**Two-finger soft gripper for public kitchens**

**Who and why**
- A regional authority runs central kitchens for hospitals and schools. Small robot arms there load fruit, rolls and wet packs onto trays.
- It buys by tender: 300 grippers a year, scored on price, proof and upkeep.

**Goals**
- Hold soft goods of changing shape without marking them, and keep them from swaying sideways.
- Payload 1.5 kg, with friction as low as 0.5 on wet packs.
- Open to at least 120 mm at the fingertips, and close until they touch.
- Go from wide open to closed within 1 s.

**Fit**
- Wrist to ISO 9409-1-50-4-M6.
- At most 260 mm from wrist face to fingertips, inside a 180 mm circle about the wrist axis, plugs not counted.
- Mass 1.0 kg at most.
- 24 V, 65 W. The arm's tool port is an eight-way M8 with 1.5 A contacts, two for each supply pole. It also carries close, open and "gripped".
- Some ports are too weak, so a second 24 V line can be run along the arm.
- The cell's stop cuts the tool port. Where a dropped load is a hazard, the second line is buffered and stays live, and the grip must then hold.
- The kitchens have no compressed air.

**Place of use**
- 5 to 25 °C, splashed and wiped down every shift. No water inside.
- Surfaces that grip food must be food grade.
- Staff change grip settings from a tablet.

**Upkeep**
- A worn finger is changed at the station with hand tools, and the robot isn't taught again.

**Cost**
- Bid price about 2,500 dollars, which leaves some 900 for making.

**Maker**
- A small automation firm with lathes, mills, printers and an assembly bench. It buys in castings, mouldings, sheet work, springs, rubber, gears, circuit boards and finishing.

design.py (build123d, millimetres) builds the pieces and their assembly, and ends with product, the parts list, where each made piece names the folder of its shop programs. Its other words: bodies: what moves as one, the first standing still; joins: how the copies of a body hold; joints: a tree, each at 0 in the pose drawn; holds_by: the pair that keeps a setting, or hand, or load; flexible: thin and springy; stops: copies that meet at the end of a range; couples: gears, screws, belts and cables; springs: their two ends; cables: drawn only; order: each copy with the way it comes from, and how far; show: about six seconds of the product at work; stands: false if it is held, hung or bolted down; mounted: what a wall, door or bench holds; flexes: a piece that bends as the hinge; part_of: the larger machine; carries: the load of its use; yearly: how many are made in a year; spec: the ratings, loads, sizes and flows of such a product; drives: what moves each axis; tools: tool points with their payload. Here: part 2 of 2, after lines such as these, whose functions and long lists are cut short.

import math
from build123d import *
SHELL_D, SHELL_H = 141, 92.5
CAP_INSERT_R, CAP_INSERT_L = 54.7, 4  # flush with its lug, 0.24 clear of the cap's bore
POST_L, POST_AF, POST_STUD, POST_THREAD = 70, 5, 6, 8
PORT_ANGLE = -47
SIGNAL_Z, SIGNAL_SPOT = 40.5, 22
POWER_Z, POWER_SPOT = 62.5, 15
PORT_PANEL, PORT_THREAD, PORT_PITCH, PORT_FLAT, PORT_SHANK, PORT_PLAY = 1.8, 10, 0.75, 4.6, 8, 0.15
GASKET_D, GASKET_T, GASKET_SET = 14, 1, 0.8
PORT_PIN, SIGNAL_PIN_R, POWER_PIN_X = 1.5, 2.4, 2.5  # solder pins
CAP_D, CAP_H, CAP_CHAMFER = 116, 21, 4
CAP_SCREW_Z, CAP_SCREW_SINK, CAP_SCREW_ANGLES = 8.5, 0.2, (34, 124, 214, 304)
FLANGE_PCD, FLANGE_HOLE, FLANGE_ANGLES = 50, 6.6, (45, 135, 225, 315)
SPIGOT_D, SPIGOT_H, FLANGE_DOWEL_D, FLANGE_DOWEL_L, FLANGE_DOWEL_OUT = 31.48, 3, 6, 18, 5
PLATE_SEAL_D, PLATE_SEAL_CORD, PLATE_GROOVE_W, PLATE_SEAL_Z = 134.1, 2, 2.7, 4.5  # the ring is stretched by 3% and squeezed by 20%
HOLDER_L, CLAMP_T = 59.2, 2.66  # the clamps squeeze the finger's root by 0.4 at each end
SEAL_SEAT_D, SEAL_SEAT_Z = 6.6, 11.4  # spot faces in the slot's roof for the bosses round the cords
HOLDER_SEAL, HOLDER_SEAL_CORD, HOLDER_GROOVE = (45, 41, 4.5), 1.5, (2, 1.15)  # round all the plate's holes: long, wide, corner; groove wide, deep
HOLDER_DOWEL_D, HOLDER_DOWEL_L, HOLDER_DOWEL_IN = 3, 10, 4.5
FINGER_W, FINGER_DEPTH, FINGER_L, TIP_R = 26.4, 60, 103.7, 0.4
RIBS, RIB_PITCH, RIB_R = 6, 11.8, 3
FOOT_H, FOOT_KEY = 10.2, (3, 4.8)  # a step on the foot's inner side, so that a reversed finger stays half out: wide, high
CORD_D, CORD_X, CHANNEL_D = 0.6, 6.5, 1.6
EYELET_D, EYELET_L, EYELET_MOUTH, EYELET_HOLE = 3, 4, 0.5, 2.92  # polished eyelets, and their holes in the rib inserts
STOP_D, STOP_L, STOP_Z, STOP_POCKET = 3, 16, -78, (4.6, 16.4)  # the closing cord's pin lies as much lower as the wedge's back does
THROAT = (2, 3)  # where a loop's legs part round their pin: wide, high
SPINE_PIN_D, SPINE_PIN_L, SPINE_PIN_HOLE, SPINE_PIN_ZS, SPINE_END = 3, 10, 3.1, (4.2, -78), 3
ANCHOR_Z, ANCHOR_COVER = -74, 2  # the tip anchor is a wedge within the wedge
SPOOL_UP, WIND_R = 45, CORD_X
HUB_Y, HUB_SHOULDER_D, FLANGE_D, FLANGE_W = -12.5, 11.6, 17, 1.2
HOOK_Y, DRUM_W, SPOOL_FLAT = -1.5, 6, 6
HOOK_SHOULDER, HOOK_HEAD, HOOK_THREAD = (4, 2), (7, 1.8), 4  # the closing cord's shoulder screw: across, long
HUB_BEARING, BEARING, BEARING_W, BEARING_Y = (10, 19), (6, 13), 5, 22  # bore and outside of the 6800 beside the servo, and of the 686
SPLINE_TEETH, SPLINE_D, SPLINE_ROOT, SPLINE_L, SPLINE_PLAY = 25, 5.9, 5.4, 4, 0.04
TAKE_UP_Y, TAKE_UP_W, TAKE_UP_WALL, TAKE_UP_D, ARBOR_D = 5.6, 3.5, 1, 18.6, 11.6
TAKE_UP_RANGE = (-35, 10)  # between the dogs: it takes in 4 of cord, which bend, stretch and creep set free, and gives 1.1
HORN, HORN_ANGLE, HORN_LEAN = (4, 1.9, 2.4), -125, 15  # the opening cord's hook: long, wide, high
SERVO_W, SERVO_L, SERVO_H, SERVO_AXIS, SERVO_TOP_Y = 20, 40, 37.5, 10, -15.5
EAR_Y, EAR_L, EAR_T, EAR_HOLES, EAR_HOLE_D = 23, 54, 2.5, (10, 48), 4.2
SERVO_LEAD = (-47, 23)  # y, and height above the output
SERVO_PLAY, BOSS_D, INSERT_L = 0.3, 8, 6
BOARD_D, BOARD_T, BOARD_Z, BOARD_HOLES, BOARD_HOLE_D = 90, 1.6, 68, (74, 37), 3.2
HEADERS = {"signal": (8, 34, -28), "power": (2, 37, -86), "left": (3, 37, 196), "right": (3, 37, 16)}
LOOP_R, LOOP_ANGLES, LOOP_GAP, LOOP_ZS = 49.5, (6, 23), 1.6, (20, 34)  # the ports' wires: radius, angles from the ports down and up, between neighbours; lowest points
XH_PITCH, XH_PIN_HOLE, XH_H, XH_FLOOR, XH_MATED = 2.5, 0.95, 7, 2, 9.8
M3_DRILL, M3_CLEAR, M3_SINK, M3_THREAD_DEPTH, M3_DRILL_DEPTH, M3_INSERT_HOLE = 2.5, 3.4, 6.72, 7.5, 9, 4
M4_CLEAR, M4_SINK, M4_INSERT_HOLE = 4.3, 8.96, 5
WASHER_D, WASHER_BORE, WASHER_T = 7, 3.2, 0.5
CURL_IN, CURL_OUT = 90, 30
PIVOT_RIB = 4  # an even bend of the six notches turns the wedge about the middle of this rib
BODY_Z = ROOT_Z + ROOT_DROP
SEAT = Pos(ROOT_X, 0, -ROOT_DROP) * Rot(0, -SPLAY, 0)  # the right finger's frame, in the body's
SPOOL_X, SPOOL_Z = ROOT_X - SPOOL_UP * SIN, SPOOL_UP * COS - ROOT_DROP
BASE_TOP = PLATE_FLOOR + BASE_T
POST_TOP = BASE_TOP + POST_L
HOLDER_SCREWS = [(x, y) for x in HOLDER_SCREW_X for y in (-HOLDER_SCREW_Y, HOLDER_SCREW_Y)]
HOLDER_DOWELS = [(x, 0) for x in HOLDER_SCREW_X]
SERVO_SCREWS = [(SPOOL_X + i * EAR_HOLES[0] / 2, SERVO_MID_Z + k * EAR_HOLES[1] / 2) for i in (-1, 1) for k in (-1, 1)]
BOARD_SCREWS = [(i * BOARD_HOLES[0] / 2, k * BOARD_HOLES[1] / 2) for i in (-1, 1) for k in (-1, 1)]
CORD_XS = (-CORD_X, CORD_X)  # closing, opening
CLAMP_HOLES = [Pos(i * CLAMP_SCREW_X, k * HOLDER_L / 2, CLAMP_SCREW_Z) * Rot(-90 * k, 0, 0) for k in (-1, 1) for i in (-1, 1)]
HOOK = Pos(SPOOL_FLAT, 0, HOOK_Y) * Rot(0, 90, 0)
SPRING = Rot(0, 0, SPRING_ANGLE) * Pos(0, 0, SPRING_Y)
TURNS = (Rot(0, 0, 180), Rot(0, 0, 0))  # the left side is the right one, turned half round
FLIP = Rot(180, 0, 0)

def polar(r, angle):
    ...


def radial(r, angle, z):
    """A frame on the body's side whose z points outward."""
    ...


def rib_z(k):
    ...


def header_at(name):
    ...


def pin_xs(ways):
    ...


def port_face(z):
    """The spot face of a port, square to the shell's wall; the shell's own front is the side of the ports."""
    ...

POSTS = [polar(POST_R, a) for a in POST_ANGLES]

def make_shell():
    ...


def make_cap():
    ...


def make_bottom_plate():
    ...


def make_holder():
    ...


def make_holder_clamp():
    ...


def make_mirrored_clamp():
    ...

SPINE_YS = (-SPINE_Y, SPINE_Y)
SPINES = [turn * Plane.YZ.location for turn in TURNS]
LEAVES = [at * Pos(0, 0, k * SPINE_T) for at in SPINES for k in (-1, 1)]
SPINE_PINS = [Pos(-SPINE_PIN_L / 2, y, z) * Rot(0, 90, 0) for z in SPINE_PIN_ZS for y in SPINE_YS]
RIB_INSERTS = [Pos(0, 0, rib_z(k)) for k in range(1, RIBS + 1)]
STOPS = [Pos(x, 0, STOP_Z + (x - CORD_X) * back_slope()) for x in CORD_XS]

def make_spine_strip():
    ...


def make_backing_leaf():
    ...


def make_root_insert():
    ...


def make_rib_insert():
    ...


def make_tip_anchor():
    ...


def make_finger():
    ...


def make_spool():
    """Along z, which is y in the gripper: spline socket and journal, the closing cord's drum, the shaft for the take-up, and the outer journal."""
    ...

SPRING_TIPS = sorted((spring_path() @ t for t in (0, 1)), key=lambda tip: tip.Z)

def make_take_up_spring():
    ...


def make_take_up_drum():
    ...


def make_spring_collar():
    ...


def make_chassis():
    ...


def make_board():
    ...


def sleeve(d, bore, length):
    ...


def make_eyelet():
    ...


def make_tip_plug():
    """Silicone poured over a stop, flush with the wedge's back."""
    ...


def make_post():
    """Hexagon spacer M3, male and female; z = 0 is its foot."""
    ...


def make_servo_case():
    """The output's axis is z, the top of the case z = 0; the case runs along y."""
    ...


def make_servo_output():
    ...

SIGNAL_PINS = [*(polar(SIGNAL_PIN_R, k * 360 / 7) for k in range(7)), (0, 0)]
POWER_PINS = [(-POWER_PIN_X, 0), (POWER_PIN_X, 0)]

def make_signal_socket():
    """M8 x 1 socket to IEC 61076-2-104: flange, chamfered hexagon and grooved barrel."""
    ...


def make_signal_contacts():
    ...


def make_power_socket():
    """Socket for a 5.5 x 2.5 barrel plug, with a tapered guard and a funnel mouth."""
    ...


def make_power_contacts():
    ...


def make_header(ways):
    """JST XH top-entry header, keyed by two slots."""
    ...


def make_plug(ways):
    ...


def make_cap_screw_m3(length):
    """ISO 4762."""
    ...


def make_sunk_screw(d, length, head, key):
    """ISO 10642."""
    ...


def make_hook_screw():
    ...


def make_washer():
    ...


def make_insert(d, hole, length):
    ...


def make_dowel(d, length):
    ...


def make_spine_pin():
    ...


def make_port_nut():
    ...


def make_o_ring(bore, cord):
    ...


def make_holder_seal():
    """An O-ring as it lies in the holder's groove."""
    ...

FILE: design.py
# Places. Of each pair, the left one comes first.
BODY = Pos(0, 0, BODY_Z)
SIDES = [BODY * turn for turn in TURNS]
SEATS = [side * SEAT for side in SIDES]
SPOOLS = [seat * Pos(0, 0, SPOOL_UP) * Rot(-90, 0, 0) for seat in SEATS]
SERVOS = [side * Pos(SPOOL_X, SERVO_TOP_Y, SPOOL_Z) * Rot(-90, 0, 0) for side in SIDES]
CAP = BODY * Pos(0, 0, SHELL_H)
BOARD = BODY * Pos(0, 0, BOARD_Z)
SHELL = BODY * Rot(0, 0, PORT_ANGLE)
PORTS = [SHELL * port_face(z) for z in (SIGNAL_Z, POWER_Z)]
PLUGS = {name: BOARD * Pos(0, 0, BOARD_T) * header_at(name) for name in HEADERS}
CLAMPS = {k: [seat * Pos(0, k * (HOLDER_L + CLAMP_T) / 2) * Rot(90, 0, 0) for seat in SEATS] for k in (-1, 1)}
CLAMP_WASHERS = [seat * at * Pos(0, 0, CLAMP_T) for seat in SEATS for at in CLAMP_HOLES]
HOLDER_WASHERS = [side * Pos(x, y, BASE_TOP) for side in SIDES for x, y in HOLDER_SCREWS]
SERVO_INSERTS = [side * Pos(x, -EAR_Y, z) * Rot(90, 0, 0) for side in SIDES for x, z in SERVO_SCREWS]
SERVO_WASHERS = [at * Pos(0, 0, EAR_T) for at in SERVO_INSERTS]
BOARD_INSERTS = [BOARD * Pos(x, y) for x, y in BOARD_SCREWS]
SPOOL_WASHERS = [spool * Pos(0, 0, BEARING_Y + BEARING_W) for spool in SPOOLS]
CORD_SCREWS = [spool * HOOK for spool in SPOOLS]
ON_WASHER = Pos(0, 0, WASHER_T)

if __name__ == "__main__":
    holder, clamp, mirrored_clamp, finger, spool = make_holder(), make_holder_clamp(), make_mirrored_clamp(), make_finger(), make_spool()
    root_insert, anchor, rib_insert, strip, leaf = make_root_insert(), make_tip_anchor(), make_rib_insert(), make_spine_strip(), make_backing_leaf()
    eyelet, stop, tip_plug, spine_pin = make_eyelet(), make_dowel(STOP_D, STOP_L), make_tip_plug(), make_spine_pin()
    drum, spring, collar, hook_screw, post = make_take_up_drum(), make_take_up_spring(), make_spring_collar(), make_hook_screw(), make_post()
    case, output, washer, insert_m3, insert_m4 = make_servo_case(), make_servo_output(), make_washer(), make_insert(3, M3_INSERT_HOLE, INSERT_L), make_insert(4, M4_INSERT_HOLE, CAP_INSERT_L)
    inner_ring, outer_ring = sleeve(8.2, BEARING[0], BEARING_W), sleeve(BEARING[1], 8.6, BEARING_W)
    hub_inner_ring, hub_outer_ring = sleeve(12.6, HUB_BEARING[0], BEARING_W), sleeve(HUB_BEARING[1], 13, BEARING_W)
    m3 = {length: make_cap_screw_m3(length) for length in (6, 8, 10, 12, 40)}
    cap_screw, plate_screw = make_sunk_screw(4, 8, M4_SINK, 2.5), make_sunk_screw(3, 12, M3_SINK, 2)
    dowel, nut, gasket = make_dowel(HOLDER_DOWEL_D, HOLDER_DOWEL_L), make_port_nut(), sleeve(GASKET_D, PORT_THREAD, GASKET_T)
    holder_seal, servo_header, servo_plug = make_holder_seal(), make_header(3), make_plug(3)
    assembly = Compound(children=[
        CAP * make_cap(),  # Cap-1
        SHELL * make_shell(),  # Shell-1
        BODY * make_chassis(),  # Chassis-1
        BODY * make_bottom_plate(),  # Bottom plate-1
        *[at * holder for at in SEATS],  # Holder
        *[at * clamp for at in CLAMPS[1]],  # Holder clamp
        *[at * mirrored_clamp for at in CLAMPS[-1]],  # Mirrored clamp
        *[at * finger for at in SEATS],  # Finger
        *[at * root_insert for at in SEATS],  # Root insert
        *[at * anchor for at in SEATS],  # Tip anchor
        *[seat * at * strip for seat in SEATS for at in SPINES],  # Spine strip
        *[seat * at * leaf for seat in SEATS for at in LEAVES],  # Backing leaf
        *[seat * at * spine_pin for seat in SEATS for at in SPINE_PINS],  # Spine pin
        *[seat * at * rib_insert for seat in SEATS for at in RIB_INSERTS],  # Rib insert
        *[seat * at * Pos(x, 0, -EYELET_L / 2) * eyelet for seat in SEATS for at in RIB_INSERTS for x in CORD_XS],  # Rib liner
        *[seat * at * Pos(0, STOP_L / 2) * Rot(90, 0, 0) * stop for seat in SEATS for at in STOPS],  # Cord stop
        *[seat * at * tip_plug for seat in SEATS for at in STOPS],  # Tip plug
        *[seat * Pos(x, 0, SEAL_SEAT_Z) * eyelet for seat in SEATS for x in CORD_XS],  # Guide tube
        *[at * case for at in SERVOS],  # Servo case
        *[at * Pos(0, 0, SERVO_TOP_Y) * output for at in SPOOLS],  # Servo output
        *[at * spool for at in SPOOLS],  # Spool
        *[at * drum for at in SPOOLS],  # Take-up drum
        *[at * SPRING * spring for at in SPOOLS],  # Take-up spring
        *[at * collar for at in SPOOLS],  # Spring collar
        *[at * hook_screw for at in CORD_SCREWS],  # Cord screw
        *[at * Pos(0, 0, HUB_Y) * hub_inner_ring for at in SPOOLS],  # Hub bearing inner ring
        *[at * Pos(0, 0, HUB_Y) * hub_outer_ring for at in SPOOLS],  # Hub bearing outer ring
        *[at * Pos(0, 0, BEARING_Y) * inner_ring for at in SPOOLS],  # Bearing inner ring
        *[at * Pos(0, 0, BEARING_Y) * outer_ring for at in SPOOLS],  # Bearing outer ring
        *[at * washer for at in SPOOL_WASHERS],  # Spool washer
        *[at * ON_WASHER * m3[40] for at in SPOOL_WASHERS],  # Spool screw
        *[at * insert_m3 for at in SERVO_INSERTS],  # Servo insert
        *[at * washer for at in SERVO_WASHERS],  # Servo washer
        *[at * ON_WASHER * m3[8] for at in SERVO_WASHERS],  # Servo screw
        *[at * washer for at in CLAMP_WASHERS],  # Clamp washer
        *[at * ON_WASHER * m3[10] for at in CLAMP_WASHERS],  # Clamp screw
        *[side * Pos(x, y, -HOLDER_DOWEL_IN) * dowel for side in SIDES for x, y in HOLDER_DOWELS],  # Holder dowel
        *[side * Pos(0, 0, -HOLDER_GROOVE[1] / 2) * holder_seal for side in SIDES],  # Holder seal
        *[at * washer for at in HOLDER_WASHERS],  # Holder washer
        *[at * ON_WASHER * m3[12] for at in HOLDER_WASHERS],  # Holder screw
        BOARD * make_board(),  # Controller board-1
        *[at * insert_m3 for at in BOARD_INSERTS],  # Board insert
        *[at * Pos(0, 0, BOARD_T) * m3[6] for at in BOARD_INSERTS],  # Board screw
        *[PLUGS[name] * servo_header for name in ("left", "right")],  # Servo header
        *[PLUGS[name] * servo_plug for name in ("left", "right")],  # Servo plug
        PLUGS["signal"] * make_header(8),  # Signal header-1
        PLUGS["signal"] * make_plug(8),  # Signal plug-1
        PLUGS["power"] * make_header(2),  # Power header-1
        PLUGS["power"] * make_plug(2),  # Power plug-1
        PORTS[0] * make_signal_socket(),  # Signal socket-1
        PORTS[0] * make_signal_contacts(),  # Signal contacts-1
        PORTS[1] * make_power_socket(),  # Power socket-1
        PORTS[1] * make_power_contacts(),  # Power contacts-1
        *[at * gasket for at in PORTS],  # Port gasket
        *[at * Pos(0, 0, -PORT_PANEL) * FLIP * nut for at in PORTS],  # Port nut
        *[BODY * Pos(x, y, POST_TOP) * FLIP * insert_m3 for x, y in POSTS],  # Post insert
        *[BODY * Pos(x, y, BASE_TOP) * post for x, y in POSTS],  # Post
        *[BODY * Pos(x, y) * FLIP * plate_screw for x, y in POSTS],  # Plate screw
        BODY * Pos(0, 0, PLATE_SEAL_Z) * make_o_ring(PLATE_SEAL_D, PLATE_SEAL_CORD),  # Plate seal-1
        *[CAP * radial(CAP_INSERT_R, a, CAP_SCREW_Z) * insert_m4 for a in CAP_SCREW_ANGLES],  # Cap insert
        *[CAP * radial(CAP_D / 2 - CAP_SCREW_SINK, a, CAP_SCREW_Z) * cap_screw for a in CAP_SCREW_ANGLES],  # Cap screw
        CAP * Pos(0, FLANGE_PCD / 2, CAP_H + FLANGE_DOWEL_OUT - FLANGE_DOWEL_L) * make_dowel(FLANGE_DOWEL_D, FLANGE_DOWEL_L),  # Flange dowel-1
    ])


def spot(place, x=0.0, y=0.0, z=0.0):
    return [round(v, 3) for v in (place * Pos(x, y, z)).position]


def way(place, x=0.0, y=0.0, z=1.0):
    return [round(v, 4) for v in ((place * Pos(x, y, z)).position - place.position).normalized()]


def copies(name, first, count=1):
    return [f"{name}-{k}" for k in range(first, first + count)]


def of_side(name, n, count):
    return copies(name, count * n + 1, count)


def put(names, place=BODY, toward=(0, 0, 1), travel=25):
    return {"put": [names] if isinstance(names, str) else names, "from": way(place, *toward), "travel": travel}


def each(name, places, first=1, travel=25):
    """One step for each copy, which comes in along its own axis."""
    return [put(f"{name}-{k}", at, travel=travel) for k, at in enumerate(places, first)]


def with_washers(name, places, first=1, travel=25):
    """Each screw takes its washer first, and the two go in as one."""
    return [step for k, at in enumerate(places, first) for step in (
        {"group": f"{name} {k}", "steps": [{"put": [f"{name} screw-{k}"]}, put(f"{name} washer-{k}", at, (0, 0, -1), 50)]}, put(f"@{name} {k}", at, travel=travel))]


NAMES = ("left", "right")
CURL_RATIO = WIND_R / CORD_X
SPOOL_RANGE = [round(angle / CURL_RATIO) for angle in (-CURL_OUT, CURL_IN)]


def rib(n, k):
    """The insert of a finger's k-th rib, and its two eyelets."""
    return [f"Rib insert-{RIBS * n + k}", *of_side("Rib liner", RIBS * n + k - 1, 2)]


def spine(n, k):
    """A finger's first (k = 0) or second strip, and its two backing leaves."""
    return [f"Spine strip-{2 * n + k + 1}", *of_side("Backing leaf", 2 * n + k, 2)]


def cord(n, k, leg):
    """One leg (-1, 1) of the closing (k = -1) or opening (k = 1) loop: from its hook round the drum, and down the finger to its pin, under which the two legs meet in the potting."""
    side, spool, seat, aside = NAMES[n], SPOOLS[n], SEATS[n], leg * (CORD_D / 2 + 0.02)
    on = lambda r, angle: (r * math.cos(math.radians(angle)), r * math.sin(math.radians(angle)))
    if k < 0:
        r, x, y = (HOOK_SHOULDER[0] + CORD_D) / 2, SPOOL_FLAT + 0.6, HOOK_Y
        hooked = [(f"{side} spool", (x, r, y), (0, 0, leg)), (f"{side} spool", (x, 0, y + leg * r), (0, -1, 0))]
        wrap = (-60, -120, -180)
    else:
        y = TAKE_UP_Y
        hooked = [(f"{side} take-up", (*on(WIND_R + 0.05, angle), y + leg * (HORN[1] + CORD_D) / 2), (*on(1, angle + 90), 0)) for angle in (HORN_ANGLE - 12, HORN_ANGLE + 12)]
        wrap = (-60, 0)
    hooked += [("frame", (*on(WIND_R + 0.05, angle), y + aside), (*on(1, angle + 90 * k), 0)) for angle in wrap]
    stop_z, down = STOPS[k > 0].position.Z, way(seat, 0, 0, -1)
    heights = [*(("frame", z) for z in (SEAL_SEAT_Z + EYELET_L, FOOT_H, rib_z(PIVOT_RIB - 1))), *((f"{side} finger", z) for z in (rib_z(PIVOT_RIB + 1), stop_z + THROAT[1] + 1))]
    return {"d": CORD_D, "finish": "white UHMWPE cord", "through": [
        *([body, spot(spool, *at), way(spool, *heading)] for body, at, heading in hooked), *([body, spot(seat, k * CORD_X, aside, z), down] for body, z in heights),
        *([f"{side} finger", spot(seat * STOPS[k > 0] * turn, leg * (STOP_D + CORD_D) / 2, aside), way(seat * turn, 0, 0, -1)] for turn in (Rot(0, -30 * leg, 0), Rot()))]}


def wire(d, colour, route, riser, plug, pin):
    """A wire from its terminal along a route of (place, way), up past the board's edge at riser, and over into its plug."""
    end = spot(PLUGS[plug], pin_xs(HEADERS[plug][0])[pin], 0, XH_MATED)
    span = [e - r for e, r in zip(end, riser)]
    crest = [riser[0] + span[0] / 2, riser[1] + span[1] / 2, end[2] + min(math.hypot(*span) / 2, 8)]
    route = [*route, ([*riser, end[2] - 3], [0, 0, 1]), (crest, [*span, 0]), (end, [0, 0, -1])]
    return {"d": d, "finish": f"{colour} PVC", "through": [["frame", at, heading] for at, heading in route]}


def port_wires(n, plug, pins, d, colours, hand, low):
    """A port's wires hang in a loop along the wall, long enough to plug them in while the shell is still 120 above its place; hand says to which side."""
    wires = []
    for pin, (x, y) in enumerate(sorted(pins, key=lambda at: hand * at[0])):
        start, r = spot(PORTS[n], x, y, -PORT_SHANK - PORT_PIN), LOOP_R + (pin // 2) * (d + 0.3)
        down, up = (PORT_ANGLE + hand * (angle + k * (pin % 2) * LOOP_GAP) for angle, k in zip(LOOP_ANGLES, (-1, 1)))
        floor, middle = low - (pin % 2) * (d + 0.3), (down + up) / 2
        route = [(start, way(PORTS[n], 0, 0, -1)), ([*polar(r, down), start[2] - 9], [0, 0, -1]),
                 (spot(BODY, *polar(r, middle), floor), [*polar(1, middle + 90 * hand), 0]), (spot(BODY, *polar(r, up), floor + 9), [0, 0, 1])]
        wires.append(wire(d, colours[pin], route, polar(r, up), plug, pin))
    return wires


def servo_wires(n):
    (y, up), wires = SERVO_LEAD, []
    for pin, colour in enumerate(("black", "red", "white")):
        start, riser = spot(SIDES[n], SPOOL_X - SERVO_W / 2 - 1.5, y + 1.8 * (pin - 1), SPOOL_Z + up), spot(SIDES[n], 4 + 1.8 * (pin - 1), y - 2.5)[:2]
        wires.append(wire(1.5, colour, [(start, way(SIDES[n], -1, 0, 0)), ([*riser, start[2] + 7], [0, 0, 1])], riser, NAMES[n], pin))
    return wires


def finger_steps(n):
    """Each loop is then drawn up its channel, pinned and potted."""
    seat, (first, second) = SEATS[n], of_side("Spine strip", n, 2)
    ribs = [{"group": rib(n, k)[0], "steps": [{"put": rib(n, k)[:1]}, put(rib(n, k)[1:], seat)]} for k in range(1, RIBS + 1)]
    return [*ribs, {"put": [first]}, put([f"@{group['group']}" for group in ribs], seat, (0, 1, 0)), put(second, seat, (0, 1, 0)),
            *(put(name, seat, (0, y, 0)) for k, y in enumerate(SPINE_YS) for name in spine(n, k)[1:]),
            put(f"Root insert-{n + 1}", seat), put(f"Tip anchor-{n + 1}", seat, (0, 0, -1)), put(of_side("Spine pin", n, 4), seat, (1, 0, 0)),
            put(f"Finger-{n + 1}", seat, (0, 1, 0), 70), put(of_side("Cord stop", n, 2), seat, (0, 0, -1)), {"put": of_side("Tip plug", n, 2), "in_place": "poured"}]


def drive_steps(n):
    """Both bearings are pressed on by their inner rings, with the spool's other end on an anvil, before the servo is fitted. They line it up in its pocket before its screws go in."""
    at, name, number = SPOOLS[n], f"{NAMES[n]} drive", n + 1
    steps = [{"put": [f"Spool-{number}"]}, put([f"Hub bearing outer ring-{number}", f"Hub bearing inner ring-{number}"], at, (0, 0, -1)),
             *(put(f"{piece}-{number}", at, travel=30) for piece in ("Take-up drum", "Take-up spring", "Spring collar")),
             put([f"Bearing outer ring-{number}", f"Bearing inner ring-{number}"], at),
             put([f"Servo case-{number}", f"Servo output-{number}"], at, (0, 0, -1))]
    return [{"group": name, "steps": steps}, put(f"@{name}", at, (0, 0, -1), 80),
            *with_washers("Spool", [at], number, 50), *with_washers("Servo", SERVO_WASHERS[4 * n:4 * n + 4], 4 * n + 1, 40), put(f"Cord screw-{number}", CORD_SCREWS[n], travel=50)]


def clamp_steps(n):
    return [put(f"Mirrored clamp-{n + 1}", SEATS[n], (0, -1, 0)), put(f"Holder clamp-{n + 1}", SEATS[n], (0, 1, 0)), *with_washers("Clamp", CLAMP_WASHERS[4 * n:4 * n + 4], 4 * n + 1)]


GREEN = "#13701a anodised aluminium"
BLUE = "#0c2c9c"
STAINLESS = {"material": "stainless steel 304", "finish": "stainless steel"}
BLACK_STAINLESS = {"material": "stainless steel 304", "finish": "blackened steel"}
SILICONE = {"material": "silicone", "finish": "black rubber"}  # Shore A 50, so that the plastics round it do not bow

SINTERED = {"material": "PA12", "finish": "white plastic"}
SERVO = "bus servo 40 x 20, 12 V 2.4 A, 4.9 N m, 42 rpm, coreless, steel gears 400:1, 12-bit magnetic encoder"
SIGNAL_SOCKET, POWER_SOCKET = "sealed M8 panel socket, 8 ways, 30 V 1.5 A", "sealed DC panel socket 5.5 x 2.5, 24 V 5 A"
EYELET = "polished stainless thread eyelet 3 x 1.6 x 4"
PORT_THREADS = [{"male": True, "d": PORT_THREAD, "pitch": PORT_PITCH, "from": [0, 0, 0], "to": [0, 0, -PORT_SHANK]}]


def m3_thread(male, start, end):
    return {"male": male, "d": 3, "pitch": 0.5, "from": [0, 0, start], "to": [0, 0, end]}


product = {
    "name": "Two-finger soft gripper",
    "yearly": 300,
    "part_of": "robot arm",
    "stands": False,
    "mounted": ["Cap-1"],
    "pieces": {
        "Cap": {"folder": "cap", "material": "aluminium 6061-T6", "finish": GREEN},
        "Shell": {"folder": "shell", "material": "ABS", "finish": "#969696 plastic"},
        "Chassis": {"folder": "chassis", "material": "ASA", "finish": "dark grey plastic"},
        "Bottom plate": {"folder": "bottom_plate", "material": "acetal (POM)", "finish": "#969696 plastic"},
        "Holder": {"folder": "holder", "material": "aluminium 6061-T6", "finish": GREEN},
        "Holder clamp": {"folder": "holder_clamp", "material": "aluminium 6061-T6", "finish": GREEN},
        "Mirrored clamp": {"folder": "mirrored_clamp", "material": "aluminium 6061-T6", "finish": GREEN},
        "Finger": {"folder": "finger", "material": "silicone", "finish": f"{BLUE} rubber"},  # food grade, Shore A 45
        "Root insert": {"folder": "root_insert", **SINTERED},
        "Rib insert": {"folder": "rib_insert", "material": "PA6", "finish": f"{BLUE} plastic"},
        "Tip anchor": {"folder": "tip_anchor", **SINTERED},
        "Spine strip": {"folder": "spine_strip", "material": "stainless spring steel 301", "finish": "stainless steel", "flexible": True},
        "Backing leaf": {"folder": "backing_leaf", "material": "stainless spring steel 301", "finish": "stainless steel", "flexible": True},
        "Spool": {"folder": "spool", "material": "aluminium 6061-T6", "finish": "aluminium"},
        "Take-up drum": {"folder": "take_up_drum", **SINTERED},
        "Take-up spring": {"folder": "take_up_spring", "material": "spring steel", "finish": "steel"},
        "Spring collar": {"folder": "spring_collar", **SINTERED},
        "Controller board": {"folder": "board", "material": "FR4", "finish": "green plastic"},
        "Rib liner": {"bought": EYELET, **STAINLESS},
        "Guide tube": {"bought": EYELET, **STAINLESS},
        "Spine pin": {"bought": "coiled spring pin ISO 8750 3 x 10", **STAINLESS},  # 3.25 across when free, so that it grips in a sintered hole
        "Cord stop": {"bought": "ISO2338 3x16", **STAINLESS},
        "Tip plug": {"bought": "food-grade RTV silicone potting", "material": "silicone", "finish": f"{BLUE} rubber"},
        "Servo case": {"bought": SERVO, "finish": "black plastic", "grams": 70},
        "Servo output": {"bought": SERVO, "finish": "steel", "grams": 2, "threads": [m3_thread(False, HUB_Y + SPLINE_L - SERVO_TOP_Y, HUB_Y + SPLINE_L - SERVO_TOP_Y - 7)]},
        **{f"Hub bearing {name} ring": {"bought": "BEARING 6800"} for name in ("inner", "outer")},
        **{f"Bearing {name} ring": {"bought": "BEARING 686"} for name in ("inner", "outer")},
        "Signal socket": {"bought": SIGNAL_SOCKET, "finish": "dark grey nickel", "material": "brass C360", "grams": 9, "threads": PORT_THREADS},
        "Signal contacts": {"bought": SIGNAL_SOCKET, "finish": "black plastic", "grams": 2},
        "Power socket": {"bought": POWER_SOCKET, "finish": "black plastic", "grams": 2, "threads": PORT_THREADS},
        "Power contacts": {"bought": POWER_SOCKET, "finish": "chrome", "grams": 2},
        "Port gasket": {"bought": "silicone sealing washer 10 x 14 x 1", **SILICONE},
        "Port nut": {"bought": "ISO4035 M10x0.75"},  # the fine-thread panel nut that comes with each socket
        **{f"{name} header": {"bought": f"JST XH header, {ways} ways, 3 A", "finish": "white plastic"} for name, ways in (("Servo", 3), ("Signal", 8), ("Power", 2))},
        **{f"{name} plug": {"bought": f"JST XH plug, {ways} ways, 3 A", "finish": "white plastic"} for name, ways in (("Servo", 3), ("Signal", 8), ("Power", 2))},
        "Plate seal": {"bought": "silicone O-ring, bore 130, cord 2", **SILICONE},
        "Holder seal": {"bought": "silicone O-ring, bore 51, cord 1.5", **SILICONE},
        "Post": {"bought": "hexagon spacer M3 x 70, male and female", "material": "aluminium 6061-T6", "finish": "aluminium",
                 "threads": [m3_thread(False, 0, POST_THREAD), m3_thread(True, POST_L, POST_L + POST_STUD)]},
        # Every screw but the board's has a nylon locking patch
        "Cap screw": {"bought": "ISO10642 M4x8", **BLACK_STAINLESS},
        "Plate screw": {"bought": "ISO10642 M3x12", **STAINLESS},  # the sealing kind, with an O-ring let into the head's cone
        "Clamp screw": {"bought": "ISO4762 M3x10", **BLACK_STAINLESS},
        "Holder screw": {"bought": "ISO4762 M3x12"},  # tightened to 0.3 N m, which the plastics under it bear
        "Servo screw": {"bought": "ISO4762 M3x8"},
        "Spool screw": {"bought": "ISO4762 M3x40"},
        "Cord screw": {"bought": "shoulder screw M3 x 4, shoulder 4 x 2", **STAINLESS, "threads": [m3_thread(True, 0, -HOOK_THREAD)]},
        "Board screw": {"bought": "ISO4762 M3x6"},
        "Clamp washer": {"bought": "ISO7089 M3", **BLACK_STAINLESS},
        **{f"{name} washer": {"bought": "ISO7089 M3"} for name in ("Holder", "Spool", "Servo")},
        **{f"{name} insert": {"bought": "INSERT M3x6"} for name in ("Servo", "Board", "Post")},
        "Cap insert": {"bought": "INSERT M4x4"},
        "Holder dowel": {"bought": "ISO2338 3x10"},
        "Flange dowel": {"bought": "ISO2338 6x18", **STAINLESS},
    },
    "bodies": {
        "frame": ["Cap-1"],
        **{f"{side} spool": [f"{name}-{n + 1}" for name in ("Servo output", "Spool", "Spool washer", "Spool screw", "Bearing inner ring", "Hub bearing inner ring",
                                                            "Cord screw", "Spring collar", "Take-up spring")] for n, side in enumerate(NAMES)},
        **{f"{side} take-up": [f"Take-up drum-{n + 1}"] for n, side in enumerate(NAMES)},
        **{f"{side} finger": [f"Finger-{n + 1}", f"Tip anchor-{n + 1}", *(name for k in range(PIVOT_RIB + 1, RIBS + 1) for name in rib(n, k)), *of_side("Spine pin", n, 4)[2:],
                              *(name for piece in ("Spine strip", "Cord stop", "Tip plug") for name in of_side(piece, n, 2)), *of_side("Backing leaf", n, 4)] for n, side in enumerate(NAMES)},
    },
    "joins": [
        # The brass inserts are knurled and heat-set
        *([name, "Chassis-1", "press"] for name in (*copies("Servo insert", 1, 8), *copies("Board insert", 1, 4))),
        *([name, "Shell-1", "press"] for name in (*copies("Post insert", 1, 4), *copies("Cap insert", 1, 4))),
        ["Flange dowel-1", "Cap-1", "press"],
        *([name, f"Holder-{n + 1}", "press"] for n in (0, 1) for name in (*of_side("Holder dowel", n, 2), *of_side("Guide tube", n, 2))),
        *([f"{name} inner ring-{n}", f"Spool-{n}", "press"] for n in (1, 2) for name in ("Bearing", "Hub bearing")),
        *([name, rib(n, k)[0], "press"] for n in (0, 1) for k in range(1, RIBS + 1) for name in rib(n, k)[1:]),
        *([name, f"{('Root insert', 'Tip anchor')[k // 2]}-{n + 1}", "press"] for n in (0, 1) for k, name in enumerate(of_side("Spine pin", n, 4))),
        # Strips, leaves and rib inserts are moulded in too; they bend along with the silicone, and are held by their pins and teeth
        *([f"Finger-{n + 1}", name, "overmould"] for n in (0, 1) for name in (f"Root insert-{n + 1}", f"Tip anchor-{n + 1}")),
        *([name, f"Finger-{n + 1}", "glue"] for n in (0, 1) for name in of_side("Tip plug", n, 2)),
        *([name, "Controller board-1", "solder"] for name in (*copies("Servo header", 1, 2), "Signal header-1", "Power header-1")),
        *([f"{name} plug-{k}", f"{name} header-{k}", "press"] for name, k in (("Servo", 1), ("Servo", 2), ("Signal", 1), ("Power", 1))),  # held by their friction lock
        *([f"{name} contacts-1", f"{name} socket-1", "press"] for name in ("Signal", "Power")),  # each socket is sold in one piece, its contacts keyed and potted in
    ],
    "joints": [
        *({"name": f"{side} spool", "type": "hinge", "on": "frame", "moves": f"{side} spool", "at": spot(SPOOLS[n]), "axis": way(SPOOLS[n]), "range": SPOOL_RANGE} for n, side in enumerate(NAMES)),
        *({"name": f"{side} take-up", "type": "hinge", "on": f"{side} spool", "moves": f"{side} take-up", "at": spot(SPOOLS[n], z=TAKE_UP_Y), "axis": way(SPOOLS[n]),
           "range": list(TAKE_UP_RANGE), "holds_by": "load"} for n, side in enumerate(NAMES)),
        *({"name": f"{side} finger", "type": "hinge", "on": "frame", "moves": f"{side} finger", "at": spot(SEATS[n], z=rib_z(PIVOT_RIB)), "axis": way(SPOOLS[n]),
           "range": [-CURL_OUT, CURL_IN], "flexes": f"Finger-{n + 1}"} for n, side in enumerate(NAMES)),
    ],
    "stops": [{"joint": f"{side} take-up", "at": angle, "between": [f"Take-up drum-{n + 1}", f"Spring collar-{n + 1}"]} for n, side in enumerate(NAMES) for angle in TAKE_UP_RANGE],
    "springs": [
        *({"copy": f"Take-up spring-{n + 1}", "from": [f"{side} take-up", spot(SPOOLS[n] * SPRING, *SPRING_TIPS[0])], "to": [f"{side} spool", spot(SPOOLS[n] * SPRING, *SPRING_TIPS[1])]}
          for n, side in enumerate(NAMES)),
        *({"copy": name, "from": ["frame", spot(SEATS[n], 0, y, SPINE_PIN_ZS[0])], "to": [f"{side} finger", spot(SEATS[n], 0, y, SPINE_PIN_ZS[1])]}
          for n, side in enumerate(NAMES) for k, y in enumerate(SPINE_YS) for name in spine(n, k)),
    ],
    "couples": [{"follows": f"{side} finger", "drive": f"{side} spool", "ratio": CURL_RATIO, "cable": True} for side in NAMES],
    # 1.5 kg at a friction of 0.5 asks up to 1.6 N m of each spool at rest, and about 2.4 at 1 g more. The peak is the servo's stall; the controller allows 2.4 N m to close (400 N on the loop) and 0.6 to open.
    "drives": [{"joint": f"{side} spool", "by": [f"Servo case-{n + 1}", f"Servo output-{n + 1}"], "rated": 1.6, "peak": 4.9, "speed": 250, "brake": False} for n, side in enumerate(NAMES)],
    "tools": [{"on": f"Tip anchor-{n + 1}", "at": spot(SEATS[n], -FINGER_W / 2, 0, (ANCHOR_Z - FINGER_L) / 2), "payload_kg": 1.5} for n in (0, 1)],
    # Rails: 24 V 2.7 A at most from the robot's tool port (M8 socket, two cores each way) or the DC socket, through diode D1 or transistor Q1, and the 3 A fuse F1.
    #   12 V 5 A from converter U2 for the two servos (2.4 A each at stall); 3.3 V 0.5 A from converter U3 for the wireless controller U1.
    # Each servo holds its motor, driver and encoder; three wires (ground, 12 V, data) reach it from J3 or J4, through a current shunt.
    # Close, open and gripped pass optocouplers U6 to U8 and the M8 socket. The cell's stop button cuts the tool port's 24 V, and with no other feed both drives.
    #   Where a dropped load is a hazard, the DC socket is fed from a buffered 24 V that the button leaves on: U1 sees the tool port go dead (R23, R24),
    #   halts both fingers and holds their torque. There is no brake, so with both feeds dead the grip is not kept.
    "cables": [
        *(cord(n, k, leg) for n in (0, 1) for k in (-1, 1) for leg in (-1, 1)),
        *servo_wires(0), *servo_wires(1),
        *port_wires(0, "signal", SIGNAL_PINS, 1.1, ("red", "red", "black", "black", "white", "yellow", "green", "blue"), 1, LOOP_ZS[0]),
        *port_wires(1, "power", POWER_PINS, 1.6, ("red", "black"), -1, LOOP_ZS[1]),
    ],
    "order": [
        {"put": ["Chassis-1"]},
        *each("Servo insert", SERVO_INSERTS), put(copies("Board insert", 1, 4)),
        put("Bottom plate-1", toward=(0, 0, -1)), put("Plate seal-1", toward=(0, 0, -1)),
        *(step for n, side in enumerate(NAMES) for step in (
            {"group": f"{side} holder", "steps": [{"put": [f"Holder-{n + 1}"]}, put(of_side("Holder dowel", n, 2)), put(f"Holder seal-{n + 1}"), put(of_side("Guide tube", n, 2), SEATS[n], (0, 0, -1))]},
            put(f"@{side} holder", toward=(0, 0, -1)))),
        *with_washers("Holder", HOLDER_WASHERS, travel=120),
        *drive_steps(0), *drive_steps(1),
        # A finger goes straight up into its holder, its loops leading; these are hung on horn and shoulder screw through the channel's open end
        *(step for n, side in enumerate(NAMES) for step in ({"group": f"{side} finger", "steps": finger_steps(n)}, put(f"@{side} finger", SEATS[n], (0, 0, -1), 40), *clamp_steps(n))),
        {"group": "board", "steps": [{"put": ["Controller board-1"]}, put([*copies("Servo header", 1, 2), "Signal header-1", "Power header-1"])]},
        put("@board", travel=50), put(copies("Board screw", 1, 4), travel=50), put([*copies("Servo plug", 1, 2), "Signal plug-1", "Power plug-1"], travel=50),
        {"group": "shell", "steps": [{"put": ["Shell-1"]}, *each("Cap insert", [radial(0, a, 0) for a in CAP_SCREW_ANGLES]), put(copies("Post insert", 1, 4), toward=(0, 0, -1), travel=90),
                                     put(copies("Port gasket", 1, 2), PORTS[0]), put(["Signal socket-1", "Signal contacts-1"], PORTS[0]), put(["Power socket-1", "Power contacts-1"], PORTS[1]),
                                     put(copies("Port nut", 1, 2), PORTS[0], (0, 0, -1)), put(copies("Post", 1, 4), toward=(0, 0, -1), travel=90)]},
        put("@shell", travel=120), put(copies("Plate screw", 1, 4), toward=(0, 0, -1)),
        {"group": "cap", "steps": [{"put": ["Cap-1"]}, put("Flange dowel-1")]},
        put("@cap", travel=30), *each("Cap screw", [radial(0, a, 0) for a in CAP_SCREW_ANGLES]),
    ],
    "show": [{"move": {"left spool": left, "right spool": right}, "seconds": seconds}
             for left, right, seconds in ((-22, -22, 0.8), (34, 34, 1.1), (34, 34, 0.5), (-22, -22, 0.8), (60, -30, 0.9), (-22, -22, 0.7), (-30, 60, 0.9), (0, 0, 0.8))],
    "carries": [{"on": ["Tip anchor-1", "Tip anchor-2"], "newtons": 15}],
    "spec": {"grams": 1000, "volts": 24, "watts": 65, "mates": [["Cap-1", "PCD 50"]]},
}
